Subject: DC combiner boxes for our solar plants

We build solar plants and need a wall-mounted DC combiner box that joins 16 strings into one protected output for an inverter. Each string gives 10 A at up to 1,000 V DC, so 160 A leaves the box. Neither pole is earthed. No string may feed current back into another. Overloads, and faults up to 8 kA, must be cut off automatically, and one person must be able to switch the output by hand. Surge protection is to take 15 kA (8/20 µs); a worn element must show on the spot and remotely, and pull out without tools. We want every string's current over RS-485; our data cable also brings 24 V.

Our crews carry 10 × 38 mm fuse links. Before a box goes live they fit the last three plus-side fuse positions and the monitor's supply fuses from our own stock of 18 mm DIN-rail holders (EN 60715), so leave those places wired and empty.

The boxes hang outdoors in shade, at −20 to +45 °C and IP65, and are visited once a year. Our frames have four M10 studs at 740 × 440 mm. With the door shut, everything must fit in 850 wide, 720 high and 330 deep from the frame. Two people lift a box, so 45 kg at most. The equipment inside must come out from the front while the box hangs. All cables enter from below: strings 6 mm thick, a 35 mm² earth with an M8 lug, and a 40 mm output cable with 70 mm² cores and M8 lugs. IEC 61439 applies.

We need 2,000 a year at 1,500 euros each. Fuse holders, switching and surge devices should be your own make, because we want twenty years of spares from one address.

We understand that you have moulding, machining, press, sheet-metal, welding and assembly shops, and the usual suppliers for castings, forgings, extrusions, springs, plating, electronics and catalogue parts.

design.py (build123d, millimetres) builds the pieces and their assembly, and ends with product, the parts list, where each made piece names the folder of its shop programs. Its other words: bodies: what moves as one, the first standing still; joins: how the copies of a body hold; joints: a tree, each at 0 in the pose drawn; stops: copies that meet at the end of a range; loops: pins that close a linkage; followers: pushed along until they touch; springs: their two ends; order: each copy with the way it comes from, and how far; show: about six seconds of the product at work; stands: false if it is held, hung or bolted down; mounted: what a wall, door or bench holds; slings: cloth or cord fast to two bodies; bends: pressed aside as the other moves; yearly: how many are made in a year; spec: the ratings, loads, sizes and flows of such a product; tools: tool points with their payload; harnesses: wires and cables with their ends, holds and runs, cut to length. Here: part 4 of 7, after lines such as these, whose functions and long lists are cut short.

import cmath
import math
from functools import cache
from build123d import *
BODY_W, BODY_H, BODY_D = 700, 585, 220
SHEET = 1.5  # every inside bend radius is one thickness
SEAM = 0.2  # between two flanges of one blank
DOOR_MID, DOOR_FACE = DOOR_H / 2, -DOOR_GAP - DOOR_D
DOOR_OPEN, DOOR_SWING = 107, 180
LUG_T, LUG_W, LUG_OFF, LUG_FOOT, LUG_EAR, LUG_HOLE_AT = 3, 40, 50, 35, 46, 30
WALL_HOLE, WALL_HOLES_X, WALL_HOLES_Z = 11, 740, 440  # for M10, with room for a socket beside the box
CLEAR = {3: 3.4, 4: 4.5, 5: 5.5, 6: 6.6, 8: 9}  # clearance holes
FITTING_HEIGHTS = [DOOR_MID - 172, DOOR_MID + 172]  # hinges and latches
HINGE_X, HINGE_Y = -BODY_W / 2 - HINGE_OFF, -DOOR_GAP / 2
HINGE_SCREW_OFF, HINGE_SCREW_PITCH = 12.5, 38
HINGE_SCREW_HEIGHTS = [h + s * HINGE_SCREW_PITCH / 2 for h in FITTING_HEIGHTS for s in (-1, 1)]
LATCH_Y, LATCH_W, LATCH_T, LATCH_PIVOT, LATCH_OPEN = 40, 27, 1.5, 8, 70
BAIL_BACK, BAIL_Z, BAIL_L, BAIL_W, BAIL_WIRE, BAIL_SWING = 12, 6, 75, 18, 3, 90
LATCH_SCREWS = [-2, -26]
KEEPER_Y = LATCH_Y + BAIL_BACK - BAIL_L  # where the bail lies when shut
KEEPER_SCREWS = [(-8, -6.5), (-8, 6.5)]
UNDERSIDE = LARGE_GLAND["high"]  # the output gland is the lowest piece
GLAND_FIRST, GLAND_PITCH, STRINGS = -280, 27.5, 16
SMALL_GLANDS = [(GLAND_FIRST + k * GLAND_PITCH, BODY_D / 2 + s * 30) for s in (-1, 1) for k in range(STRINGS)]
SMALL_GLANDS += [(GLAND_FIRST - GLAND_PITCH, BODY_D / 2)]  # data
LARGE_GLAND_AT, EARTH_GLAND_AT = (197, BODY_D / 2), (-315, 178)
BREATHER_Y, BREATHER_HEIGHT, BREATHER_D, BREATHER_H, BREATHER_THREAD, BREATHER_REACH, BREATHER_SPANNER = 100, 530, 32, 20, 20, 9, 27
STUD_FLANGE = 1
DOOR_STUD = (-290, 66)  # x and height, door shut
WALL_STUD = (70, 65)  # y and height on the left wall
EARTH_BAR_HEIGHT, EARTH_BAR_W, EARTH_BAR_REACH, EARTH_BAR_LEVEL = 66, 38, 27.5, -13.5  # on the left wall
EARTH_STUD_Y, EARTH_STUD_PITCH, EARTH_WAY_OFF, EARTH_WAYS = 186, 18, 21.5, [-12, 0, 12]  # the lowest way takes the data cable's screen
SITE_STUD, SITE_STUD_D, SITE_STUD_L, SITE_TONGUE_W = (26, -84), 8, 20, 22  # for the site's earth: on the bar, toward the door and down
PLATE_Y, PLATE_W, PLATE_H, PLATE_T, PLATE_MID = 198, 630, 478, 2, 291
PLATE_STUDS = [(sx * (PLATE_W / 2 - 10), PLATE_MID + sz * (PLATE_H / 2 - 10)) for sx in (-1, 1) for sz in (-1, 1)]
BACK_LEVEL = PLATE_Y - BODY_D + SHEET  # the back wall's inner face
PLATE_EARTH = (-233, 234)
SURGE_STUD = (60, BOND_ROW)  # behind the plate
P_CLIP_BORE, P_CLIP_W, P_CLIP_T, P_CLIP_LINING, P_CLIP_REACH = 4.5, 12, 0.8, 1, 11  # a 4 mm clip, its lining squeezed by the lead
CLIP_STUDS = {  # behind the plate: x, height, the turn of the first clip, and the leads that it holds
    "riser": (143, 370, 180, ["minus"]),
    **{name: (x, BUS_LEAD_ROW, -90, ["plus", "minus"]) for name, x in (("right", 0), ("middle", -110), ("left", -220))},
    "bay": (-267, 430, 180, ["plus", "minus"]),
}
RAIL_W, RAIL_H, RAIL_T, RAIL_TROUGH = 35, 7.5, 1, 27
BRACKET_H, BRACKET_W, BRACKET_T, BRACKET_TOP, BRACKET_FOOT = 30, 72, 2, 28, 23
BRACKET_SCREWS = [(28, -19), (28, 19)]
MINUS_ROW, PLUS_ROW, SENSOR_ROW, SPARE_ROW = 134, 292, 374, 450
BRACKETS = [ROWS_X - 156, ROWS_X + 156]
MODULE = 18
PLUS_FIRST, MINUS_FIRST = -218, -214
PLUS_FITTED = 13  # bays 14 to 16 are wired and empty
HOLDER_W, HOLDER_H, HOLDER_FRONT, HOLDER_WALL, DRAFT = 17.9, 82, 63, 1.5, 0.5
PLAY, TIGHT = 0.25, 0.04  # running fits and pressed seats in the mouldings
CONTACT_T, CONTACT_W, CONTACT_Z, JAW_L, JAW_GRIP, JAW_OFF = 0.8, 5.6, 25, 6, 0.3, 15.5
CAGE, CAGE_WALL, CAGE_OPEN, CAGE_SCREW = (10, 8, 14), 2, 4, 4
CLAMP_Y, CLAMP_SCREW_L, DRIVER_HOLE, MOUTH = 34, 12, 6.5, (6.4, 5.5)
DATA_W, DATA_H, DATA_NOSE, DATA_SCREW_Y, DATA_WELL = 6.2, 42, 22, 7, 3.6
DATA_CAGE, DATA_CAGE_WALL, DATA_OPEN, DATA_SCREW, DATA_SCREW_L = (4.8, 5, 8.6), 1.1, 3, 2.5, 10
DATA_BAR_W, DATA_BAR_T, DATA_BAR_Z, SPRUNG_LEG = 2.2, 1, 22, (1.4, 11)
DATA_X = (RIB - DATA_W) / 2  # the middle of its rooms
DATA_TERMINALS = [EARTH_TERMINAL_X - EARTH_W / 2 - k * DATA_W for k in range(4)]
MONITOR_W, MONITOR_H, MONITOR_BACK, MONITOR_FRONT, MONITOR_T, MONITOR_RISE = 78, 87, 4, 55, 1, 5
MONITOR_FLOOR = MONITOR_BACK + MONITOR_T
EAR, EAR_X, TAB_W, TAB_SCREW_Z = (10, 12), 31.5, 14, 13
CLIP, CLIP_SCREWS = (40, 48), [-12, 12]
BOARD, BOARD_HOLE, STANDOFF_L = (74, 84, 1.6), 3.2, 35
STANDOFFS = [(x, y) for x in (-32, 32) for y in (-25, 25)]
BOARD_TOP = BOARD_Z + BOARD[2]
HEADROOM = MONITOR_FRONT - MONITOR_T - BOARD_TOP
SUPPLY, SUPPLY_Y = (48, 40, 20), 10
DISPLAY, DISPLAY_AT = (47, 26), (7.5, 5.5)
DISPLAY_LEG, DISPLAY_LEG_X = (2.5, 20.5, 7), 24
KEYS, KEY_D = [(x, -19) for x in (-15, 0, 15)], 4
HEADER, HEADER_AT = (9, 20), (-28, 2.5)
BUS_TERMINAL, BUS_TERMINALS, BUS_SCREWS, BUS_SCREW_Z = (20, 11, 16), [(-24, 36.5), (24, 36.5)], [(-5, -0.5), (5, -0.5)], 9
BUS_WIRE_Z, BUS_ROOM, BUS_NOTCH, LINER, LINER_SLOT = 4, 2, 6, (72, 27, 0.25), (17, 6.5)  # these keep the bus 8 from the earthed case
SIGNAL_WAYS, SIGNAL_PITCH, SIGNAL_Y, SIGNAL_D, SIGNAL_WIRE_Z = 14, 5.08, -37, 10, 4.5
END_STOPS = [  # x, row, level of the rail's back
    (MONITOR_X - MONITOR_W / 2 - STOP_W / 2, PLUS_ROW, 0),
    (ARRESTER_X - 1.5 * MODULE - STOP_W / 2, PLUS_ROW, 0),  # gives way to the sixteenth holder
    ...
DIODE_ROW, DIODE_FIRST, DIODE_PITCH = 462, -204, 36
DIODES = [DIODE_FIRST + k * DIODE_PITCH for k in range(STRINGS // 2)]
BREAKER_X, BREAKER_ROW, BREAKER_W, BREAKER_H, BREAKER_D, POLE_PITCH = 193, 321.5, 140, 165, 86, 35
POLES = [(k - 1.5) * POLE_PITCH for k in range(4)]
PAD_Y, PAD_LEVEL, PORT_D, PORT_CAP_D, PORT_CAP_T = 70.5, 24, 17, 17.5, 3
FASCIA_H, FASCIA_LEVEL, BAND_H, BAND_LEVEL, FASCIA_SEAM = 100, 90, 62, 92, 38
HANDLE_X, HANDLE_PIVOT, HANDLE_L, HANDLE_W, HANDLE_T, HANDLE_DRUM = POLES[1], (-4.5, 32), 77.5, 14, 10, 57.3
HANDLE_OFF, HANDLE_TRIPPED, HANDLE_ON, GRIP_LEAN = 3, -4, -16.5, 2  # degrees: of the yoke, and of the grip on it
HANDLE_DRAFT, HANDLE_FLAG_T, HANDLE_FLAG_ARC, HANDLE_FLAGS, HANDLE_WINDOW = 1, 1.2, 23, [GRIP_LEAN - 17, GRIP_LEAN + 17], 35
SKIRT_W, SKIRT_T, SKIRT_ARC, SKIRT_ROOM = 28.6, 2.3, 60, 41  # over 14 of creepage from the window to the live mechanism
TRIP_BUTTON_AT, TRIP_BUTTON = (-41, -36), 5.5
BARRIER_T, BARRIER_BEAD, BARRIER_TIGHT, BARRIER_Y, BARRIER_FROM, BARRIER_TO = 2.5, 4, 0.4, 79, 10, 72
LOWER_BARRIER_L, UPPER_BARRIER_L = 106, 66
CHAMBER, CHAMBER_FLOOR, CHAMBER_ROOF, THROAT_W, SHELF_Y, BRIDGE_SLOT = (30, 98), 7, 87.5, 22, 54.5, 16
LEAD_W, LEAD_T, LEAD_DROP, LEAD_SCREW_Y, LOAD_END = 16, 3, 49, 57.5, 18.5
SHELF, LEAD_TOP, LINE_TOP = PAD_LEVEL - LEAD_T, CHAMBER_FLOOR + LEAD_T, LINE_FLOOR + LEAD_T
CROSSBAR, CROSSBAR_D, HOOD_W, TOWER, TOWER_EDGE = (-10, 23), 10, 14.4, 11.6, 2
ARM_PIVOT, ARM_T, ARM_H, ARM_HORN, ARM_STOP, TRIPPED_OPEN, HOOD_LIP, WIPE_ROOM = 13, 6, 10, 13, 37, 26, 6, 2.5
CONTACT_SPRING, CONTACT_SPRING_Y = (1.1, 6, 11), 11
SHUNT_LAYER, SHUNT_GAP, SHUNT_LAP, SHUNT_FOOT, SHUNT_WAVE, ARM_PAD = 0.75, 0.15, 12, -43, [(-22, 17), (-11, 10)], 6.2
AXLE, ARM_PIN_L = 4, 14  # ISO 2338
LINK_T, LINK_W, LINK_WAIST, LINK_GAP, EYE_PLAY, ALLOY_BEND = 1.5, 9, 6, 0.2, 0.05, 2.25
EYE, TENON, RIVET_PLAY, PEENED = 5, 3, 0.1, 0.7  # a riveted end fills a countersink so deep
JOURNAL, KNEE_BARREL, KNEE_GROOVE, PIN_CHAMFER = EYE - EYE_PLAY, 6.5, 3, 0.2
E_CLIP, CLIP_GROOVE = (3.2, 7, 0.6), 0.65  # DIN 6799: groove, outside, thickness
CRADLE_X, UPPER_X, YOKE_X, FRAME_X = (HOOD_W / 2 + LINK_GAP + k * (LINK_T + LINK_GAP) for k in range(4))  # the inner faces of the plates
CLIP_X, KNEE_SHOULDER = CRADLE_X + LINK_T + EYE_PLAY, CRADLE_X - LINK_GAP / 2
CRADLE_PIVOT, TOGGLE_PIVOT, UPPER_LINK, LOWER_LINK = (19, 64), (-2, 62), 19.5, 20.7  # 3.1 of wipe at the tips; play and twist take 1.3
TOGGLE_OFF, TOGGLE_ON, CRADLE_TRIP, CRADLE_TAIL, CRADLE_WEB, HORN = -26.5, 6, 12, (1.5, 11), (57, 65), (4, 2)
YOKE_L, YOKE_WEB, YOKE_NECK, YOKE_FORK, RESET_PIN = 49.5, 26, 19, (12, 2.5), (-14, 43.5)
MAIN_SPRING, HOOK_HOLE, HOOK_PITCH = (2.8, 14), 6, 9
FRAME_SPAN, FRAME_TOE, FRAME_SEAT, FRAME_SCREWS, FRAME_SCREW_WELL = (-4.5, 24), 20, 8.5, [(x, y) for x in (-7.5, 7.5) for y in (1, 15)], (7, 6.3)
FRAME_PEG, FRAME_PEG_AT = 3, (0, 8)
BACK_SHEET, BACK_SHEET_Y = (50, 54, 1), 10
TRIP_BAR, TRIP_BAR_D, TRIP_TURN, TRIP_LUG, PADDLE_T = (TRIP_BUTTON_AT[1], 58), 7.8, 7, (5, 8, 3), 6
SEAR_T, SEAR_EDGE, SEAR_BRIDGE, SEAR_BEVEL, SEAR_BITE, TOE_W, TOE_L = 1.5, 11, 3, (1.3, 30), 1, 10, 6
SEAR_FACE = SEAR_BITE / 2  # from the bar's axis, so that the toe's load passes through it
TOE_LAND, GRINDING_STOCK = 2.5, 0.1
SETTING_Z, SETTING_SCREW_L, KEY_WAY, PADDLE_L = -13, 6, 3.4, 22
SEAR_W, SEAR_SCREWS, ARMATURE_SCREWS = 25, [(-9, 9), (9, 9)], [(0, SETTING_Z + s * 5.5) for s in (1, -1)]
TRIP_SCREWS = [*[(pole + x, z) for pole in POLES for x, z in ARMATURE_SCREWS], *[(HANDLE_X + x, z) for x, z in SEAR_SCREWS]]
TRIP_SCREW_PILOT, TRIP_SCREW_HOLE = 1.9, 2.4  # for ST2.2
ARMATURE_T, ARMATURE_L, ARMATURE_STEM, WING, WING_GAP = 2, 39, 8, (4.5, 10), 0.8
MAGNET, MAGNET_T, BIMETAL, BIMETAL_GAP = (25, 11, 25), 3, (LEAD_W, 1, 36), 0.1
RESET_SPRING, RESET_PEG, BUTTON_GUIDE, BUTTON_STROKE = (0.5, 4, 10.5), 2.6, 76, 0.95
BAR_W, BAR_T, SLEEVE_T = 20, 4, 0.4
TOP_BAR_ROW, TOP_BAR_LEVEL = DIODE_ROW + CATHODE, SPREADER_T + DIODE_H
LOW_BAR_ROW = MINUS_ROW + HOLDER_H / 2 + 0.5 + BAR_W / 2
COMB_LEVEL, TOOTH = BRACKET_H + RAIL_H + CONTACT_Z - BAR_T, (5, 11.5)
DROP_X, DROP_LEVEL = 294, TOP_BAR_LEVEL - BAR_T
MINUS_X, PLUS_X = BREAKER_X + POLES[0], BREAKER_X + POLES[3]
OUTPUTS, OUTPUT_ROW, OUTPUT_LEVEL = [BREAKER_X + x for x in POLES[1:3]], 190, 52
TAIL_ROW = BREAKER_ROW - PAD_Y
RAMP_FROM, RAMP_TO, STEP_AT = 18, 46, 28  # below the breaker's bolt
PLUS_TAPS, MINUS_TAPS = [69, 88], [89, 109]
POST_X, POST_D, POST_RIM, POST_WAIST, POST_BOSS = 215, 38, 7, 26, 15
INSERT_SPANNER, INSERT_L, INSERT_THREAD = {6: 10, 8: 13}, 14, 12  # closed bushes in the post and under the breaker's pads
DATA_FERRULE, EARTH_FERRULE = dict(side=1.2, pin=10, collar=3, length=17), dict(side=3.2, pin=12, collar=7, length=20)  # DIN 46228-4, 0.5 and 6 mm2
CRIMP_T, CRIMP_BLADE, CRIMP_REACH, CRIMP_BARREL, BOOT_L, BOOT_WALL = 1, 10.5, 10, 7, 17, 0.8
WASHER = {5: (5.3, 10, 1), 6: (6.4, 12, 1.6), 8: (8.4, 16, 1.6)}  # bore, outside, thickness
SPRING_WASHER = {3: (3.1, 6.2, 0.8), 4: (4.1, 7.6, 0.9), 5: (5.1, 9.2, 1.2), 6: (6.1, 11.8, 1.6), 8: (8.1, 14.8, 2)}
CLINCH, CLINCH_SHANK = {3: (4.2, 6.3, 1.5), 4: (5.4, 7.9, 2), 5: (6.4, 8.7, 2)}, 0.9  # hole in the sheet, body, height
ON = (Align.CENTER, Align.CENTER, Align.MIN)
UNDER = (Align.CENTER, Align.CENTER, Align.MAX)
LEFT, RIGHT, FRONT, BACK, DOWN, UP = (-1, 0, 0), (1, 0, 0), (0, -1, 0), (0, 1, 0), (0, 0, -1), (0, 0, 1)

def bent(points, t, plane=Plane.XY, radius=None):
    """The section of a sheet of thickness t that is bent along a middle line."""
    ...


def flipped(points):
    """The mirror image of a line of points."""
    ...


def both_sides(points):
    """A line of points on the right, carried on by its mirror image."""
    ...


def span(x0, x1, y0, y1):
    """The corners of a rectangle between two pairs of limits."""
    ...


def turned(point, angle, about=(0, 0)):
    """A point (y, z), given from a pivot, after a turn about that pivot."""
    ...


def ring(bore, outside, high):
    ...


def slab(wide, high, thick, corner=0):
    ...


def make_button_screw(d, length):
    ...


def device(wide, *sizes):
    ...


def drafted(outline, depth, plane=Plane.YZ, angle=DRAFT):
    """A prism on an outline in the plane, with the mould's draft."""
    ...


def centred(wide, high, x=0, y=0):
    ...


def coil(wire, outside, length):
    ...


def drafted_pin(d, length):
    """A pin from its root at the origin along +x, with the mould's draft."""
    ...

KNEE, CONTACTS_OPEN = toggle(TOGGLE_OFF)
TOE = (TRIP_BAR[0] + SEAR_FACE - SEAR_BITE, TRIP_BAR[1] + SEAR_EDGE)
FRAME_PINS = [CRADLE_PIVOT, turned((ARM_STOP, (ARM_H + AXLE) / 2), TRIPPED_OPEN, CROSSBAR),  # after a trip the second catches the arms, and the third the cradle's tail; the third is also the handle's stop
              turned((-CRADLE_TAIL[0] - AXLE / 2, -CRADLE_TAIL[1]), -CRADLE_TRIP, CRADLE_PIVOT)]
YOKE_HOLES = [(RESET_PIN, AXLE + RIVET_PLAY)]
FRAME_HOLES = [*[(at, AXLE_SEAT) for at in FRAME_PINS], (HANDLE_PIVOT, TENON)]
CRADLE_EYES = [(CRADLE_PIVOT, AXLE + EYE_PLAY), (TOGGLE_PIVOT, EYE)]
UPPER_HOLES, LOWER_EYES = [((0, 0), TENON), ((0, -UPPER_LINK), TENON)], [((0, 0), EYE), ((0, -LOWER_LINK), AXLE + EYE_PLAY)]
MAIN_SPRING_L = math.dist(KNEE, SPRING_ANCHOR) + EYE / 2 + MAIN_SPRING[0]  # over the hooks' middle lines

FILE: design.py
def make_pole_shunt():
    """Flat braid folded into four layers, brazed on the heater strap and under the arm. The wave takes up the slack as the contacts shut."""
    pitch = SHUNT_LAYER + SHUNT_GAP
    thick = 3 * pitch + SHUNT_LAYER
    foot = [(y, LEAD_TOP + thick / 2) for y in (SHUNT_FOOT, SHUNT_FOOT + SHUNT_LAP + 2)]
    head = [turned((ARM_PIVOT + y, -ARM_PAD - thick / 2), CONTACTS_OPEN, CROSSBAR) for y in (-SHUNT_LAP / 2, SHUNT_LAP / 2)]
    line = [*foot, *SHUNT_WAVE, *head]
    with BuildPart() as shunt:
        with BuildSketch(Plane.YZ):
            for outside in (thick, pitch + SHUNT_LAYER):
                add(bent(line, outside, radius=thick))
                add(bent(line, outside - 2 * SHUNT_LAYER, radius=thick), mode=Mode.SUBTRACT)
            with Locations(Pos(*foot[0]) * Pos(0, -pitch), Pos(*foot[0]) * Pos(0, pitch), Pos(*head[1]) * Rot(0, 0, 180 + CONTACTS_OPEN)):  # the folds
                Rectangle(SHUNT_LAYER, pitch, align=(Align.MIN, Align.CENTER))
        extrude(amount=LEAD_W / 2, both=True)
    return shunt.part


def countersunk(plate, holes, *faces):
    """The plate with its holes, each at its (y, z), countersunk for riveted ends in the faces at these x."""
    with BuildPart() as part:
        add(plate)
        for at, d in holes:
            with Locations(*[Pos(x, *at) * Rot(0, math.copysign(90, x), 0) for x in faces]):
                Cone(d / 2, d / 2 + PEENED, PEENED, align=UNDER, mode=Mode.SUBTRACT)
    return part.part


def upper_link_blank():
    with BuildPart() as link:
        with BuildSketch(Plane.YZ):
            SlotCenterPoint((0, -UPPER_LINK / 2), (0, 0), LINK_W)
            with Locations(*[at for at, _ in UPPER_HOLES]):
                Circle(TENON / 2, mode=Mode.SUBTRACT)
        extrude(amount=LINK_T / 2, both=True)
    return link.part


def make_upper_link():
    return countersunk(upper_link_blank(), UPPER_HOLES, LINK_T / 2)


def make_lower_link(stock=0):
    """Its waist clears the cradle's horn on a trip. stock: what is left in its eyes for the grinder."""
    with BuildPart() as link:
        with BuildSketch(Plane.YZ) as side:
            with Locations(*[at for at, _ in LOWER_EYES]):
                Circle(LINK_W / 2)
            Rectangle(LINK_WAIST, LOWER_LINK, align=(Align.CENTER, Align.MAX))
            fillet(side.vertices().filter_by(lambda v: abs(v.X) < LINK_WAIST / 2 + 0.01), 2)
            for at, d in LOWER_EYES:
                with Locations(at):
                    Circle(d / 2 - stock, mode=Mode.SUBTRACT)
        extrude(amount=LINK_T / 2, both=True)
    return link.part


def stirrup(inside, side, holes, bend=LINK_T, seats=(), seat_radius=0, corner=1.5):
    """Two cheeks with the (y, z) outline side, folded from a web that lies beyond the outline's first edge. seats: corners with a radius of their own."""
    start, end = (Vector(0, *corner) for corner in side[:2])
    across_web, x, middle = Plane(start, RIGHT, end - start), inside + LINK_T / 2, bend + LINK_T / 2
    with BuildPart() as part:
        with BuildSketch(Plane.YZ.offset(inside)) as cheek:
            Polygon(*side, align=None)
            for at in side[2:]:
                fillet(cheek.vertices().sort_by_distance(at)[0], seat_radius if at in seats else corner)
            for at, d in holes:
                with Locations(at):
                    Circle(d / 2, mode=Mode.SUBTRACT)
        extrude(amount=LINK_T, dir=RIGHT)
        mirror(about=Plane.YZ)
        extrude(bent(both_sides([(x, -0.2), (x, middle)]), LINK_T, across_web, middle), (end - start).length, dir=across_web.z_dir)
    return part.part


def frame_blank():
    """Its front is cut back from the arc chute and the fixed contact."""
    (rear, front), root, catch, top, (y, z) = FRAME_SPAN, FRAME_SEAT + 2 * LINK_T, FRAME_PINS[1][1], CRADLE_PIVOT[1] + 6, HANDLE_PIVOT
    side = [(rear, root), (FRAME_TOE, root), (FRAME_TOE, catch - 9), (front, catch - 3), (front, top - 3), (front - 3, top), (8, top),
            (y - 5, z + 4), (y - 5, z - 2.5), (rear, z - 6)]
    with BuildPart() as frame:
        add(stirrup(FRAME_X, side, FRAME_HOLES))
        with Locations(*[(x, y, FRAME_SEAT) for x, y in FRAME_SCREWS]):
            Hole(CLINCH[3][0] / 2)
        with Locations((*FRAME_PEG_AT, FRAME_SEAT)):
            Hole(FRAME_PEG / 2)
    return frame.part


def make_mechanism_frame():
    return countersunk(frame_blank(), FRAME_HOLES, -FRAME_X - LINK_T, FRAME_X + LINK_T)


def make_well_seal():
    """The frame's screws are live: epoxy fills each well, 2.8 deep over the head."""
    (well, deep), (_, washer, thick) = FRAME_SCREW_WELL, SPRING_WASHER[3]
    with BuildPart() as seal:
        Cylinder(well / 2, deep - BACK_SHEET[2], align=ON)
        Cylinder(washer / 2, thick, align=ON, mode=Mode.SUBTRACT)
        with Locations((0, 0, thick)):
            add(make_button_screw(3, 6), mode=Mode.SUBTRACT)
    return seal.part


def make_back_insulator():
    """A second barrier over the sealed wells, with over 20 of creepage round its edge."""
    return slab(*BACK_SHEET, corner=3)


def cradle_blank(stock=GRINDING_STOCK):
    """stock: what is left in its eyes for the grinder."""
    tip, level, (y, z), (low, high) = TOE[0], TOE[1] + GRINDING_STOCK - LINK_T / 2, CRADLE_PIVOT, CRADLE_WEB
    web, tail, middle, head = tip + TOE_L, z - CRADLE_TAIL[1] - 2.5, ALLOY_BEND + LINK_T / 2, LINK_W / 2
    root = web + middle
    home, tripped = (complex(*turned(RESET_PIN, angle, HANDLE_PIVOT)) for angle in (HANDLE_OFF, HANDLE_TRIPPED))
    landing = complex(*turned((tripped.real - y, tripped.imag - z), CRADLE_TRIP, CRADLE_PIVOT))
    climb, slope = cmath.polar(home - landing)  # the reset pin's way up the cam
    foot, crest = (turned((along, AXLE / 2), math.degrees(slope), (landing.real, landing.imag)) for along in (-2.2, climb + 1.9))
    off_horn, on_horn = ([turned((way * across, along - UPPER_LINK), angle, TOGGLE_PIVOT) for across, along in ((head + HORN[0], -HORN[1]), (head, -HORN[1]), (head, 0.8 * head))]
                         for way, angle in ((-1, TOGGLE_OFF), (1, TOGGLE_ON)))
    side = [(root, high), (root, low), (root + 3, low), *off_horn, *on_horn[::-1], (y - 10, low), (y - CRADLE_TAIL[0], low), (y - CRADLE_TAIL[0], tail),
            (y + head, tail), (y + head, z + head), (TOGGLE_PIVOT[0], z + head), foot, crest, (root, crest[1] - 2.5)]
    with BuildPart() as cradle:
        add(stirrup(CRADLE_X, side, [(at, d - 2 * stock) for at, d in CRADLE_EYES], ALLOY_BEND, [off_horn[-1], on_horn[-1]], head + 0.3))
        extrude(bent([(web, high - 3), (web, level), (tip, level)], LINK_T, Plane.YZ, middle), TOE_W / 2, both=True)
    return cradle.part


def make_cradle():
    """The main spring lifts its ground toe against the sear. The yoke's pin rests on its cam when off, and presses it home after a trip.

    The lower links' heads swing between the two horns of each cheek, which stop the toggle. It is hardened all over, the toe's bend too.
    """
    with BuildPart() as cradle:
        add(cradle_blank(stock=0))
        with Locations((0, *TOE)):
            Box(TOE_W, 2 * TOE_LAND, LINK_T, align=ON, mode=Mode.SUBTRACT)
    return cradle.part


def yoke_blank():
    """The main spring seats its forked feet on the frame's studs. These lie behind the knee: while a contact is welded, the handle comes back from off to the middle."""
    half, neck, root, (y, z) = LINK_W / 2, YOKE_NECK / 2, YOKE_L - ALLOY_BEND, RESET_PIN
    (wide, prong), seat = YOKE_FORK, JOURNAL / 2
    fork = [(seat + RIVET_PLAY, seat), (seat + RIVET_PLAY, -prong), (wide / 2, -prong)]
    stop, level = turned([pin - pivot for pin, pivot in zip(FRAME_PINS[2], HANDLE_PIVOT)], -HANDLE_ON)
    side = [(neck, root), (-neck, root), (y - half, z + half), (y - half, z - half), (-wide / 2, z - 10), *flipped(fork), *fork,
            *[(stop - AXLE / 2, level + s * 3) for s in (-1, 1)], (neck, z - half)]
    with BuildPart() as yoke:
        add(stirrup(YOKE_X, side, YOKE_HOLES, ALLOY_BEND, both_sides(fork[:1]), seat))
        with Locations((0, 0, YOKE_L)):
            Box(2 * (YOKE_X - ALLOY_BEND - 0.5), YOKE_WEB, LINK_T, align=ON)
            with GridLocations(0, HOOK_PITCH, 1, 2):  # the main spring hooks through both
                Hole(HOOK_HOLE / 2)
    return yoke.part


def make_handle_yoke():
    return countersunk(yoke_blank(), YOKE_HOLES, -YOKE_X - LINK_T, YOKE_X + LINK_T)


def make_breaker_handle():
    """It slides onto the yoke's web from the side and is bonded there; its skirt runs under the cover and caps the live mechanism."""
    edge, lip, hook, under = YOKE_WEB / 2 + LINK_GAP, YOKE_NECK / 2 + 0.5, MAIN_SPRING[1] / 2 + 1.6, HANDLE_DRUM - SKIRT_T
    grip = [(HANDLE_T / 2, under + 1), (HANDLE_T / 2, HANDLE_L - 1.2), (HANDLE_T / 2 - 1.2, HANDLE_L)]
    hub = [(edge + 2.5, YOKE_L - 1.5), (edge + 2.5, under - 1)]
    slot = [(lip, 0), (lip, YOKE_L), (edge, YOKE_L), (edge, YOKE_L + LINK_T), (hook, YOKE_L + LINK_T), (3, under - 0.4)]
    with BuildPart() as skirt:
        with BuildSketch(Plane.YZ):
            Circle(HANDLE_DRUM)
            Circle(under, mode=Mode.SUBTRACT)
            Polygon((0, 0), *[turned((0, 2 * HANDLE_DRUM), GRIP_LEAN + s * SKIRT_ARC / 2) for s in (-1, 1)], align=None, mode=Mode.INTERSECT)
        extrude(amount=SKIRT_W / 2, dir=RIGHT)
        draft(skirt.faces().filter_by(Axis.X, reverse=True), neutral_plane=Plane.YZ, angle=HANDLE_DRAFT)
    with BuildPart() as handle:
        with BuildSketch(Plane.YZ):
            Polygon(*hub, *[turned(corner, GRIP_LEAN) for corner in both_sides(grip)], *flipped(hub), align=None)
            Polygon(*both_sides(slot), align=None, mode=Mode.SUBTRACT)
        extrude(amount=HANDLE_W / 2, dir=RIGHT)
        draft(handle.faces().filter_by(Axis.X, reverse=True), neutral_plane=Plane.YZ, angle=HANDLE_DRAFT)
        add(skirt.part)
        mirror(about=Plane.YZ)
    return handle.part


def make_breaker_flag():
    """One stands in the window while the handle is at off, the other while it is at on."""
    lean = HANDLE_W / 2 * math.tan(math.radians(HANDLE_DRAFT))
    with BuildPart() as flag:
        with BuildSketch(Plane.XY.rotated((90 - HANDLE_FLAG_ARC / 2, 0, 0))):
            Polygon((0, HANDLE_DRUM), *both_sides([(HANDLE_W / 2, HANDLE_DRUM - lean), (HANDLE_W / 2, HANDLE_DRUM + HANDLE_FLAG_T)]), align=None)
        revolve(axis=Axis.X, revolution_arc=HANDLE_FLAG_ARC)
    return flag.part


def trip_bar_outside():
    with BuildPart() as bar:
        Cylinder(TRIP_BAR_D / 2, 3 * POLE_PITCH + CHAMBER[0] - 2 * PLAY, rotation=(0, 90, 0))
        chamfer(bar.edges().filter_by(GeomType.CIRCLE), 1)
        with GridLocations(POLE_PITCH, 0, 4, 1):
            add(drafted(span(-5, 5, -PADDLE_L, 0), PADDLE_T, Plane.XZ))
        add(drafted(centred(SEAR_W - 1, SEAR_EDGE + 2, HANDLE_X, SEAR_EDGE / 2 + 1), PADDLE_T, Plane.XZ))
        add(drafted(centred(TRIP_LUG[0], TRIP_LUG[2], TRIP_BUTTON_AT[0]), TRIP_LUG[1] + 2.5, Plane.XZ))
        with Locations(*[(x, -PADDLE_T, z) for x, z in TRIP_SCREWS]):
            add(drafted_pin(TRIP_SCREW_PILOT, PADDLE_T), rotation=(0, 0, 90), mode=Mode.SUBTRACT)
    return bar.part


def trip_bar_blank():
    with BuildPart() as bar:
        add(trip_bar_outside())
        add(drafted(span(HANDLE_X - SEAR_W / 2, HANDLE_X + SEAR_W / 2, TRIP_BAR_D / 2 + 0.3, SEAR_EDGE + 3), SEAR_T - SEAR_FACE, Plane.XZ), mode=Mode.SUBTRACT)  # the sear's seat
    return bar.part


def make_trip_bar():
    """A bimetal pushes a setting screw, a magnet pulls an armature, or the button presses the lug: 0.2 N m turn the sear off the cradle's toe."""
    with BuildPart() as bar:
        add(trip_bar_blank())
        with BuildSketch(Plane.XZ), Locations(*[(x, SETTING_Z) for x in POLES]):
            Circle(3 / 2)
        extrude(amount=PADDLE_T, mode=Mode.SUBTRACT)
    return bar.part


def trip_plate(thick, outline, screws, window=None):
    with BuildPart() as plate:
        with BuildSketch(Plane.XZ) as face:
            Polygon(*outline, align=None)
            fillet(face.vertices(), 1)
            with Locations(*screws):
                Circle(TRIP_SCREW_HOLE / 2, mode=Mode.SUBTRACT)
            if window:
                Polygon(*window, align=None, mode=Mode.SUBTRACT)
        extrude(amount=thick, dir=BACK)
    return plate.part


def make_armature():
    (reach, high), stem, middle = WING, ARMATURE_STEM / 2, ARMATURE_T / 2
    x = MAGNET[0] / 2 - MAGNET_T - WING_GAP - middle
    with BuildPart() as armature:
        add(trip_plate(ARMATURE_T, span(-stem, stem, -ARMATURE_L, -TRIP_BAR_D / 2 - PLAY), ARMATURE_SCREWS))
        extrude(bent(both_sides([(x, ARMATURE_T + reach), (x, middle)]), ARMATURE_T, Plane.XY.offset(-ARMATURE_L)), high, dir=UP)
    return armature.part


def sear_blank():
    return trip_plate(SEAR_T, span(-SEAR_W / 2, SEAR_W / 2, 4.5, SEAR_EDGE + SEAR_BRIDGE), SEAR_SCREWS, centred(TOE_W + 1, 4, y=SEAR_EDGE - 2))


def make_sear_plate():
    """On a reset the cradle's toe rides down the bevel and drops into the window."""
    top, land = SEAR_EDGE + SEAR_BRIDGE, SEAR_T - SEAR_BEVEL[0]
    with BuildPart() as plate:
        add(sear_blank())
        split(bisect_by=Plane((0, land, top), z_dir=(0, *turned((1, 0), SEAR_BEVEL[1]))), keep=Keep.BOTTOM)
    return plate.part

def make_trip_button():
    half, foot, sole = TRIP_BUTTON / 2, -TRIP_LUG[1], TRIP_BAR[1] + TRIP_LUG[2] / 2
    side = [(half, FASCIA_LEVEL + 1), (-half, FASCIA_LEVEL + 1), (-half, BUTTON_GUIDE), (foot - 2, BUTTON_GUIDE), (foot - 2, sole + 2), (foot - 0.7, sole),
            (foot + 0.7, sole), (foot + 2, sole + 2), (foot + 2, BUTTON_GUIDE - 7), (half, BUTTON_GUIDE - 3)]
    with BuildPart() as button:
        add(drafted(side, half))
        mirror(about=Plane.YZ)
    return button.part


def make_dowel(d, length):
    with BuildPart() as pin:
        Cylinder(d / 2, length, align=ON)
    return pin.part


def riveted(d, face, peened):
    """(radius, z) of a pin's end: spun flush into a countersink in the face at this z, or standing proud of it as made."""
    r = d / 2
    return [(r, face - PEENED), (r + PEENED, face)] if peened else [(r, face + round(PEENED ** 2 * (r + PEENED / 3) / r ** 2, 1))]


def spindle(*half):
    """A pin along z that is alike at both ends; half: its (radius, z) from the middle outward."""
    with BuildPart() as pin:
        with BuildSketch(Plane.XZ):
            Polygon((0, 0), *half, (0, half[-1][1]), align=None)
        revolve(axis=Axis.Z)
        mirror(about=Plane.XY)
    return pin.part


def rivet_outline(peened):
    return [(0, -LINK_T - LINK_GAP), (JOURNAL / 2, -LINK_T - LINK_GAP), (JOURNAL / 2, 0), (TENON / 2, 0), *riveted(TENON, LINK_T, peened)]


def make_pivot_rivet(peened=True):
    """Its shoulder is drawn tight against an upper link or a cheek of the frame, and its head is the journal."""
    outline = rivet_outline(peened)
    with BuildPart() as rivet:
        with BuildSketch(Plane.XZ):
            Polygon(*outline, (0, outline[-1][1]), align=None)
        revolve(axis=Axis.Z)
    return rivet.part


def knee_outline(peened):
    return [(KNEE_BARREL / 2, 0), (KNEE_BARREL / 2, KNEE_SHOULDER), (JOURNAL / 2, KNEE_SHOULDER), (JOURNAL / 2, UPPER_X), (TENON / 2, UPPER_X),
            *riveted(TENON, UPPER_X + LINK_T, peened)]


def make_knee_pin(peened=True):
    """Riveted into both upper links. Each lower link runs between one of them and the barrel, whose groove takes the main spring's hook."""
    with BuildPart() as pin:
        add(spindle(*knee_outline(peened)))
        Torus((EYE + KNEE_GROOVE) / 2, KNEE_GROOVE / 2, mode=Mode.SUBTRACT)
    return pin.part


def make_drive_pin():
    """Pressed into the second arm; a clip at each end keeps a lower link on it."""
    r, groove, end = AXLE / 2, E_CLIP[0] / 2, UPPER_X + LINK_T
    return spindle((r, 0), (r, CLIP_X), (groove, CLIP_X), (groove, CLIP_X + CLIP_GROOVE), (r, CLIP_X + CLIP_GROOVE), (r, end - PIN_CHAMFER), (r - PIN_CHAMFER, end))


def make_frame_pin(peened=True):
    return spindle((AXLE / 2, 0), *riveted(AXLE, FRAME_X + LINK_T, peened))


def make_reset_pin(peened=True):
    return spindle((AXLE / 2, 0), *riveted(AXLE, YOKE_X + LINK_T, peened))


def make_main_spring():
    wire, outside = MAIN_SPRING
    loop = (outside - wire) / 2
    with BuildPart() as spring:
        with Locations((0, 0, 2 * loop - wire / 2)):
            add(coil(wire, outside, MAIN_SPRING_L - 4 * loop + wire))
        with Locations((0, 0, loop), (0, 0, MAIN_SPRING_L - loop)):
            Torus(loop, wire / 2, rotation=(90, 0, 0))
        Box(2 * outside, 2 * outside, MAIN_SPRING_L, align=ON, mode=Mode.INTERSECT)
    return spring.part


def make_contact_spring():
    return coil(*CONTACT_SPRING)


def make_reset_spring():
    return coil(*RESET_SPRING)


def make_port_cap():
    with BuildPart() as cap:
        Cylinder(PORT_CAP_D / 2, PORT_CAP_T, align=UNDER)
        chamfer(cap.edges().sort_by(Axis.Z)[-1], 0.8)
        with BuildSketch():
            with GridLocations(0, 3, 1, 4):
                Rectangle(PORT_D, 1.5)
            Circle(PORT_D / 2 - 2, mode=Mode.INTERSECT)
        extrude(amount=-PORT_CAP_T / 2, mode=Mode.SUBTRACT)
    return cap.part


def barrier(length):
    """A rubber blade along +y, on a bead that is pressed into the breaker's groove."""
    high, bead = BARRIER_TO - BARRIER_FROM, (BARRIER_BEAD + BARRIER_TIGHT) / 2
    with BuildPart() as blade:
        with BuildSketch(Plane.YZ) as side:
            Polygon(*span(0, length, 0, high), align=None)
            fillet(side.vertices().group_by(Axis.X)[-1], 4)
        extrude(amount=BARRIER_T / 2, both=True)
        Cone(bead, bead + high * math.tan(math.radians(DRAFT)), high, align=ON)
    return blade.part


def make_lower_barrier():
    return barrier(LOWER_BARRIER_L)


def make_upper_barrier():
    return barrier(UPPER_BARRIER_L)


# ================================================================ bars
def flat_bar(start, end, holes):
    """A bar along x with holes, each (x, screw size)."""
    with BuildPart() as bar:
        with BuildSketch() as plan:
            Polygon(*span(start, end, -BAR_W / 2, BAR_W / 2), align=None)
            fillet(plan.vertices(), 1.5)
            for x, d in holes:
                with Locations((x, 0)):
                    Circle(CLEAR[d] / 2, mode=Mode.SUBTRACT)
        extrude(amount=BAR_T)
    return bar.part


def make_plus_busbar():
    holes = [*[(x, 5) for x in DIODES], *[(x, 6) for x in (*PLUS_TAPS, POST_X)], (DROP_X, 8)]
    return flat_bar(DIODE_FIRST - BAR_W / 2, DROP_X + BAR_W / 2, holes)


def link_bar(centres):
    return flat_bar(-BAR_W / 2, centres + BAR_W / 2, [(0, 8), (centres, 8)])


def make_drop_busbar():
    return link_bar(TOP_BAR_ROW - LOW_BAR_ROW)


def make_link_busbar():
    return link_bar(DROP_X - PLUS_X)


def make_minus_busbar():
    with BuildPart() as comb:
        add(flat_bar(MINUS_FIRST - TOOTH[0], MINUS_X + BAR_W / 2, [*[(x, 6) for x in MINUS_TAPS], (MINUS_X, 8)]))
        with Locations(*[(MINUS_FIRST + k * MODULE, -(BAR_W + TOOTH[1]) / 2) for k in range(STRINGS)]):
            Box(*TOOTH, BAR_T, align=ON)
    return comb.part


def tail_line(start, crank_from, crank_to, end, level):
    """Middle line of a bar that leaves a lower pad of the breaker and is cranked out to a level."""
    low, high = BAR_T / 2, level - PAD_LEVEL + BAR_T / 2
    return [(-start, low), (-crank_from, low), (-crank_to, high), (-end, high)]


def tail(crank_from, crank_to, row, beyond, level):
    with BuildPart() as bar:
        extrude(bent(tail_line(-BAR_W / 2, crank_from, crank_to, TAIL_ROW - row + beyond, level), BAR_T, Plane.YZ), BAR_W / 2, both=True)
        with Locations((0, 0), (0, row - TAIL_ROW)):
            Hole(CLEAR[8] / 2)
    return bar.part


def make_minus_tail():
    return tail(RAMP_FROM, RAMP_TO, LOW_BAR_ROW, BAR_W / 2, COMB_LEVEL - BAR_T)


def make_plus_tail():
    return tail(RAMP_FROM, RAMP_TO, LOW_BAR_ROW, BAR_W / 2, DROP_LEVEL)


def make_output_tail():
    return tail(STEP_AT, STEP_AT, OUTPUT_ROW, 15, OUTPUT_LEVEL)  # takes a cable lug M8


def make_pole_bridge():
    """Puts two poles in series"""
    with BuildPart() as bridge:
        with BuildSketch() as plan:
            Polygon(*both_sides([((POLE_PITCH - BAR_W) / 2, -3.5), ((POLE_PITCH - BAR_W) / 2, -10), ((POLE_PITCH + BAR_W) / 2, -10), ((POLE_PITCH + BAR_W) / 2, 11.5)]), align=None)
            fillet(plan.vertices(), 1.5)
            with GridLocations(POLE_PITCH, 0, 2, 1):
                Circle(CLEAR[8] / 2, mode=Mode.SUBTRACT)
        extrude(amount=BAR_T)
    return bridge.part


def make_bar_sleeve(start, end, post=None):
    with BuildPart() as sleeve:
        with BuildSketch(Plane.YZ.offset(start)):
            with Locations((0, BAR_T / 2)):
                RectangleRounded(BAR_W + 2 * SLEEVE_T, BAR_T + 2 * SLEEVE_T, SLEEVE_T)
                Rectangle(BAR_W, BAR_T, mode=Mode.SUBTRACT)
        extrude(amount=end - start)
        if post:  # cut away under the washer and over the post
            with Locations((post, 0, BAR_T / 2)):
                Cylinder(6.5, BAR_T, align=ON, mode=Mode.SUBTRACT)
                Cylinder(8, BAR_T, align=UNDER, mode=Mode.SUBTRACT)
    return sleeve.part


def make_tail_sleeve(level):
    line = tail_line(RAMP_FROM - 4, RAMP_FROM, RAMP_TO, RAMP_TO + 4, level)
    with BuildPart() as sleeve:
        extrude(bent(line, BAR_T + 2 * SLEEVE_T, Plane.YZ, radius=1.5 * BAR_T), BAR_W / 2 + SLEEVE_T, both=True)
        extrude(bent(line, BAR_T, Plane.YZ), BAR_W / 2, both=True, mode=Mode.SUBTRACT)
    return sleeve.part


def insert_blank(d):
    """A hexagon, so that it can't turn, with a groove, so that it can't pull out."""
    spanner = INSERT_SPANNER[d]
    with BuildPart() as insert:
        with BuildSketch():
            RegularPolygon(spanner / 2, 6, major_radius=False)
        extrude(amount=INSERT_L)
        with Locations((0, 0, INSERT_L / 2)):
            add(ring(spanner - 1.5, 2 * spanner, 3), mode=Mode.SUBTRACT)
    return insert.part


def make_insert(d):
    with BuildPart() as insert:
        add(insert_blank(d))
        Cylinder(d / 2, INSERT_THREAD, align=ON, mode=Mode.SUBTRACT)
    return insert.part


POST_ENDS = [Pos(), Pos(0, 0, TOP_BAR_LEVEL) * Rot(180, 0, 0)]


def make_post_insulator():
    """A spool, cast round two inserts with 12 of resin between them. The bar's sleeve is cut away at the boss."""
    rim, waist, top = POST_D / 2, POST_WAIST / 2, TOP_BAR_LEVEL - 1
    flare = POST_RIM + rim - waist
    with BuildPart() as post:
        with BuildSketch(Plane.XZ) as side:
            Polygon((0, 0), (waist, 0), (rim, 0.5), (rim, POST_RIM), (waist, flare), (waist, top - flare), (rim, top - POST_RIM), (rim, top - 0.5),
                    (POST_BOSS / 2 + 1, top), (POST_BOSS / 2, TOP_BAR_LEVEL), (0, TOP_BAR_LEVEL), align=None)
            fillet(side.vertices().group_by(Axis.X)[-1], 1.5)
            fillet(side.vertices().filter_by_position(Axis.Y, flare - 1, top - flare + 1), 8)
        revolve(axis=Axis.Z)
        with Locations(*POST_ENDS):
            add(insert_blank(6), mode=Mode.SUBTRACT)
    return post.part


# ================================================================ string monitor
def make_monitor_clip():
    with BuildPart() as clip:
        add(device(*CLIP, MONITOR_BACK))
        with Locations(*[(x, 0) for x in CLIP_SCREWS]):
            Hole(3 / 2)
    return clip.part


def make_monitor_base():
    t, end = MONITOR_T, MONITOR_H / 2
    x, y, z = (MONITOR_W - t) / 2, end - 1.5 * t, MONITOR_BACK + t / 2
    with BuildPart() as base:
        extrude(bent(both_sides([(x, MONITOR_FRONT), (x, z)]), t, Plane.XZ), end, both=True)
        with Locations((0, -end, z), (0, end, z)):  # reliefs beside the tabs
            Box(TAB_W + 2 * t, 8 * t, t, mode=Mode.SUBTRACT)
        extrude(bent(both_sides([(y, TAB_SCREW_Z + 5), (y, z)]), t, Plane.YZ), TAB_W / 2, both=True)
        with BuildSketch(Plane.XY.offset(MONITOR_BACK)):  # ears for fixing without a rail
            for s in (-1, 1):
                with Locations((-s * EAR_X, s * end)):
                    RectangleRounded(EAR[0], 2 * EAR[1], 2)
        extrude(amount=t)
        with Locations(*[(-s * EAR_X, s * (end + EAR[1] - 5)) for s in (-1, 1)]):
            Hole(CLEAR[5] / 2)
        with Locations(*STANDOFFS, *[(x, -MONITOR_RISE) for x in CLIP_SCREWS]):
            Hole(CLEAR[3] / 2)
        with Locations((0, 0, TAB_SCREW_Z)):  # for the nuts of the cover's screws
            Cylinder(CLINCH[3][0] / 2, MONITOR_H, rotation=(90, 0, 0), mode=Mode.SUBTRACT)
    return base.part


def make_monitor_cover():
    t = MONITOR_T
    y, z = (MONITOR_H - t) / 2, MONITOR_FRONT - t / 2
    with BuildPart() as cover:
        extrude(bent(both_sides([(y, MONITOR_FLOOR + t), (y, z)]), t, Plane.YZ), MONITOR_W / 2 - t - SEAM, both=True)
        with BuildSketch(Plane.XY.offset(BOARD_TOP)):
            with Locations(DISPLAY_AT):
                Rectangle(DISPLAY[0] + 0.6, DISPLAY[1] + 0.6)
            with Locations(HEADER_AT):
                Rectangle(HEADER[0] + 1, HEADER[1] + 1)
            with Locations(*KEYS):
                Circle(KEY_D / 2 + 0.3)
            with Locations((0, SIGNAL_Y)):
                with GridLocations(SIGNAL_PITCH, 0, SIGNAL_WAYS, 1):
                    Circle(1.6)
        extrude(amount=MONITOR_FRONT, mode=Mode.SUBTRACT)
        with BuildSketch(Plane.XY.offset(BOARD_TOP - BUS_NOTCH)):  # only the inner pole of each bus terminal is live
            (bx, by), (wide, deep, _) = BUS_TERMINALS[1], BUS_TERMINAL
            Polygon(*span(bx - wide / 2 - BUS_ROOM, bx + wide / 2 + 0.5, by - deep / 2 - 0.5, MONITOR_H), align=None)
            mirror(about=Plane.YZ)
        extrude(amount=MONITOR_FRONT, dir=UP, mode=Mode.SUBTRACT)
        with BuildSketch(Plane.XZ):  # wire entries
            with Locations((0, BOARD_TOP + SIGNAL_WIRE_Z)):
                with GridLocations(SIGNAL_PITCH, 0, SIGNAL_WAYS, 1):
                    Circle(1.9)
        extrude(amount=MONITOR_H, mode=Mode.SUBTRACT)
        with Locations((0, 0, TAB_SCREW_Z)):
            Cylinder(CLEAR[3] / 2, MONITOR_H, rotation=(90, 0, 0), mode=Mode.SUBTRACT)
    return cover.part


def make_monitor_liner():
    """Insulating film on the cover's upper wall, which the board's 1,000 V side faces; y runs from the board's face."""
    wide, high, thick = LINER
    with BuildPart() as liner:
        with BuildSketch():
            with Locations((0, HEADROOM - MONITOR_T - high / 2)):
                RectangleRounded(wide, high, 2)
            with Locations(*[(x, BUS_WIRE_Z) for x, _ in BUS_TERMINALS]):
                RectangleRounded(*LINER_SLOT, 2, mode=Mode.SUBTRACT)
        extrude(amount=thick)
    return liner.part


def make_monitor_board():
    with BuildPart() as board:
        add(slab(*BOARD, corner=1))
        with Locations(*STANDOFFS):
            Hole(BOARD_HOLE / 2)
        with Locations(*BUS_TERMINALS), GridLocations(2 * SIGNAL_PITCH, 0, 2, 1):
            Hole(1.5 / 2)
    return board.part


def make_monitor_supply():
    return slab(*SUPPLY, corner=1)


def make_display():
    """It stands over the board's chips on a pin strip and a plain leg."""
    free = DISPLAY_LEG[2]
    with BuildPart() as display:
        with GridLocations(2 * DISPLAY_LEG_X, 0, 2, 1):
            Box(*DISPLAY_LEG, align=ON)
        with Locations((0, 0, free)):
            Box(DISPLAY[0] + 4, DISPLAY[1] + 4, HEADROOM - free - 0.4, align=ON)
            Box(*DISPLAY, HEADROOM - free + MONITOR_T - 0.2, align=ON)
    return display.part


def make_monitor_key():
    with BuildPart() as key:
        Box(6, 6, 3.5, align=ON)
        Cylinder(KEY_D / 2, HEADROOM + MONITOR_T + 1, align=ON)
    return key.part


def make_ribbon_header():
    with BuildPart() as header:
        Box(*HEADER, HEADROOM, align=ON)
        with Locations((0, 0, HEADROOM)):
            Box(HEADER[0] - 2.5, HEADER[1] - 2.4, 6.5, align=UNDER, mode=Mode.SUBTRACT)
    return header.part


def make_bus_terminal():
    wide, deep, high = BUS_TERMINAL
    with BuildPart() as block:
        Box(wide, deep, high, align=ON)
        chamfer(block.edges().group_by(Axis.Z)[-1].filter_by(Axis.X), 1.5)
        with Locations(*[(x, y, high) for x, y in BUS_SCREWS]):
            CounterBoreHole(3 / 2, 3, high - BUS_SCREW_Z, depth=high - BUS_WIRE_Z)
        with Locations(*[(x, deep / 2, BUS_WIRE_Z) for x, _ in BUS_SCREWS]):
            Box(4.5, 17, 4.5, mode=Mode.SUBTRACT)
    return block.part


def make_signal_terminal():
    with BuildPart() as block:
        Box(SIGNAL_WAYS * SIGNAL_PITCH, SIGNAL_D, HEADROOM - 1, align=ON)
        with GridLocations(SIGNAL_PITCH, 0, SIGNAL_WAYS, 1):
            with Locations((0, 0, HEADROOM - 1)):
                CounterBoreHole(2 / 2, 2.1, 2, depth=6.5)
            with Locations((0, -SIGNAL_D / 2, SIGNAL_WIRE_Z)):
                Box(3, 12, 3, mode=Mode.SUBTRACT)
    return block.part


# ================================================================ lugs
def make_blade_lug(wide, barrel):
    """The wire is crimped into the barrel, which runs along +y from the blade's root."""
    with BuildPart() as lug:
        add(ring(barrel - 2 * CRIMP_T, barrel, CRIMP_BARREL), rotation=(-90, 0, 0))
        with BuildSketch(Plane.XY.offset(CAGE_OPEN / 2)), Locations((0, 1)):
            RectangleRounded(wide, CRIMP_BLADE + 1, 1, align=(Align.CENTER, Align.MAX))
        extrude(amount=-CRIMP_T)
    return lug.part


def make_ring_lug(d, wide, barrel):
    """The same barrel on a ring for a screw of diameter d, DIN 46234."""
    bore, outside, _ = WASHER[d]
    with BuildPart() as lug:
        add(ring(barrel - 2 * CRIMP_T, barrel, CRIMP_BARREL), rotation=(-90, 0, 0))
        with BuildSketch(Plane.XY.offset(-CAGE_OPEN / 2)):
            Polygon(*both_sides([(0.45 * outside, -CRIMP_REACH), (wide / 2, 0.5)]), align=None)
            with Locations((0, -CRIMP_REACH)):
                Circle(outside / 2)
                Circle(bore / 2, mode=Mode.SUBTRACT)
        extrude(amount=CRIMP_T)
    return lug.part


def make_ferrule(side, pin, collar, length):
    """Crimped square. It runs along +y from its tip, under z = 0."""
    with BuildPart() as ferrule:
        with BuildSketch(Plane.ZX), Locations((-side / 2, 0)):
            RectangleRounded(side, side, side / 4)
        extrude(amount=pin)
        with BuildSketch(Plane.ZX.offset(pin)), Locations((-side / 2, 0)):
            Circle(collar / 2)
        extrude(amount=length - pin)
    return ferrule.part


def make_lug_boot(barrel, **_):
    bore = (barrel - TIGHT) / 2
    with BuildPart() as boot:
        with BuildSketch():
            Polygon((bore, 1), (bore + BOOT_WALL, 1), (bore + BOOT_WALL, BOOT_L - 4), (bore + 0.3, BOOT_L), (bore, BOOT_L), align=None)
        revolve(axis=Axis.Y)
    return boot.part


def make_lug_cap(barrel, **_):
    """Pushed over a free lug's blade and onto its boot, until the bay is filled."""
    bore, end, lap = barrel / 2 + BOOT_WALL - TIGHT, -CRIMP_BLADE - 1, 5
    with BuildPart() as cap:
        with BuildSketch():
            Polygon((0, end - BOOT_WALL), (bore + BOOT_WALL, end - BOOT_WALL), (bore + BOOT_WALL, lap), (bore, lap), (bore, end), (0, end), align=None)
        revolve(axis=Axis.Y)
    return cap.part


# ================================================================ places
def in_box(x, y, height):
    return (x, y, UNDERSIDE + height)


def over_plate(x, height, level=0):
    return in_box(x, PLATE_Y - level, height)


def facing(point, z_way, x_way=None):
    """A piece's place: its origin at the point, its z along z_way."""
    return Location(Plane(point, x_dir=x_way or (FRONT if z_way in (LEFT, RIGHT) else RIGHT), z_dir=z_way))


def on_plate(x, height, level=0):
    return facing(over_plate(x, height, level), FRONT)


def from_behind(x, height, level):
    return facing(over_plate(x, height, level), BACK)


def spot(place, x=0, y=0, z=0):
    """A point of a placed piece, in the product's frame."""
    return [round(v, 3) for v in (place * Pos(x, y, z)).position]


def heading(place, x, y, z):
    """A direction of a placed piece, in the product's frame."""
    return [round(v, 4) for v in ((place * Pos(x, y, z)).position - place.position).normalized()]


def grid(places, points, z=0):
    """The same points (x, y) on each of several places."""
    return [place * Pos(x, y, z) for place in places for x, y in points]


def aimed(start, end):
    """At a point (y, z), with z toward another."""
    return Pos(0, *start) * Rot(math.degrees(math.atan2(start[0] - end[0], end[1] - start[1])), 0, 0)


def hanging(tip, way):
    """A free lug: its blade's tip at (x, height, level), its wire leaving that way."""
    out = Vector(way).normalized()
    side = out.cross(Vector(UP))
    return on_plate(*tip) * Location(Plane(out * CRIMP_BLADE, x_dir=side, z_dir=side.cross(out)))


def across(length=0):
    """Lays a pin along x, about its middle; length: of one that is drawn from its end."""
    return Pos(-length / 2, 0) * Rot(0, 90, 0)


def outward(place, x):
    """So far to the left and to the right of a place, with z away from it."""
    return [place * Pos(s * x, 0) * Rot(0, 90 * s, 0) for s in (-1, 1)]


def astride(inside, thick=LINK_T):
    """The middles of two plates of the breaker."""
    return [(s * (inside + thick / 2), 0) for s in (-1, 1)]


def through(grip):
    """From a screw's place to its nut's."""
    return Pos(0, 0, -grip) * FLIP


FLIP = Rot(180, 0, 0)
AT_WALL_LUGS = [facing(in_box(way[0] * (WALL_HOLES_X / 2 - LUG_HOLE_AT), BODY_D, (BODY_H + s * WALL_HOLES_Z) / 2), BACK, way) for way in (LEFT, RIGHT) for s in (-1, 1)]
AT_PLATE_STUDS = [on_plate(*p, BACK_LEVEL) for p in PLATE_STUDS]
AT_BRACKETS = [on_plate(x, MINUS_ROW) for x in BRACKETS]
AT_BRACKET_SCREWS = grid(AT_BRACKETS, BRACKET_SCREWS, BRACKET_T)
SWING = Pos(HINGE_X, HINGE_Y) * Rot(0, 0, -DOOR_OPEN) * Pos(-HINGE_X, -HINGE_Y)  # takes the shut door to where it stands
AT_DOOR = SWING * facing(in_box(0, DOOR_FACE, DOOR_MID), BACK)
AT_HINGES = [Pos(in_box(HINGE_X, HINGE_Y, h)) for h in FITTING_HEIGHTS]
AT_HINGE_SCREWS = [turn * facing(in_box(HINGE_X, HINGE_Y + s * HINGE_SCREW_OFF, h), LEFT) for s, turn in ((1, Pos()), (-1, SWING)) for h in HINGE_SCREW_HEIGHTS]
AT_LATCHES = [facing(in_box(BODY_W / 2, LATCH_Y, h), RIGHT) for h in FITTING_HEIGHTS]
AT_LEVERS = [p * Pos(0, 0, LATCH_PIVOT) * Rot(0, LATCH_OPEN, 0) for p in AT_LATCHES]
AT_BAILS = [p * Pos(-BAIL_BACK, 0, BAIL_Z - LATCH_PIVOT) * Rot(0, -LATCH_OPEN, 0) for p in AT_LEVERS]
AT_LATCH_SCREWS = [p * Pos(x, 0, LATCH_T) for p in AT_LATCHES for x in LATCH_SCREWS]
AT_KEEPERS = [SWING * facing(in_box(BODY_W / 2, KEEPER_Y, h), RIGHT) for h in FITTING_HEIGHTS]
AT_KEEPER_SCREWS = [p * Pos(x, y, LATCH_T) for p in AT_KEEPERS for x, y in KEEPER_SCREWS]
AT_GLANDS = [facing(in_box(x, y, 0), DOWN, FRONT) for x, y in SMALL_GLANDS]
AT_LARGE_GLAND = facing(in_box(*LARGE_GLAND_AT, 0), DOWN)
AT_EARTH_GLAND = facing(in_box(*EARTH_GLAND_AT, 0), DOWN, FRONT)
AT_BREATHERS = [facing(in_box(way[0] * BODY_W / 2, BREATHER_Y, BREATHER_HEIGHT), way) for way in (LEFT, RIGHT)]
AT_BOND_STUDS = [facing(in_box(SHEET - BODY_W / 2, *WALL_STUD), RIGHT), SWING * facing(in_box(DOOR_STUD[0], DOOR_FACE + SHEET, DOOR_STUD[1]), BACK),
                 from_behind(*SURGE_STUD, -PLATE_T)]
AT_EARTH_BAR = facing(in_box(SHEET - BODY_W / 2, EARTH_STUD_Y, EARTH_BAR_HEIGHT), RIGHT)
AT_EARTH_SCREWS = [on_plate(*PLATE_EARTH), *[on_plate(SHEET - BODY_W / 2 + EARTH_WAY_OFF, EARTH_BAR_HEIGHT + y, EARTH_BAR_LEVEL) for y in EARTH_WAYS]]
AT_EARTH_STUDS = [AT_EARTH_BAR * Pos(0, s * EARTH_STUD_PITCH / 2) for s in (-1, 1)]
AT_SITE_STUD = AT_EARTH_BAR * Pos(SITE_STUD)
AT_CLIP_STUDS = {name: from_behind(x, height, -PLATE_T) * Rot(0, 0, turn) for name, (x, height, turn, _) in CLIP_STUDS.items()}
AT_LEAD_CLIPS = {f"{pole} {name}": AT_CLIP_STUDS[name] * Pos(0, 0, STUD_FLANGE + 2 * k * P_CLIP_T) * Rot(0, 0, 180 * k)
                 for name, (*_, poles) in CLIP_STUDS.items() for k, pole in enumerate(poles)}

AT_HOLDERS = [on_plate(PLUS_FIRST + k * MODULE, PLUS_ROW, RAIL_H) for k in range(PLUS_FITTED)]
AT_HOLDERS += [on_plate(MINUS_FIRST + k * MODULE, MINUS_ROW, BRACKET_H + RAIL_H) for k in range(STRINGS)]
AT_CLAMPS = [p * Pos(0, s * CLAMP_Y, CONTACT_Z) for p in AT_HOLDERS for s in (-1, 1)]
CLAMPED, TIGHTENED = Pos(0, CRIMP_BLADE - CAGE[1] / 2, -CAGE_OPEN / 2), Pos(0, 0, -CRIMP_T - CAGE_WALL)  # a lug, and the cage that is drawn up against it
AT_CAGES = [p * (TIGHTENED if k % 2 and k < 2 * PLUS_FITTED else Pos(0, 0, -CAGE_OPEN - CAGE_WALL)) for k, p in enumerate(AT_CLAMPS)]
AT_STOPS = [on_plate(x, row, level + RAIL_H) for x, row, level in END_STOPS]
AT_DATA_TERMINALS = [on_plate(x, MINUS_ROW, BRACKET_H + RAIL_H) for x in DATA_TERMINALS]
AT_DATA_CLAMPS = grid(AT_DATA_TERMINALS, [(DATA_X, s * DATA_SCREW_Y) for s in (-1, 1)], DATA_BAR_Z)
AT_DATA_CAGES = [p * Pos(0, 0, -DATA_CAGE_WALL - (DATA_FERRULE["side"] if k % 2 else DATA_OPEN)) for k, p in enumerate(AT_DATA_CLAMPS)]
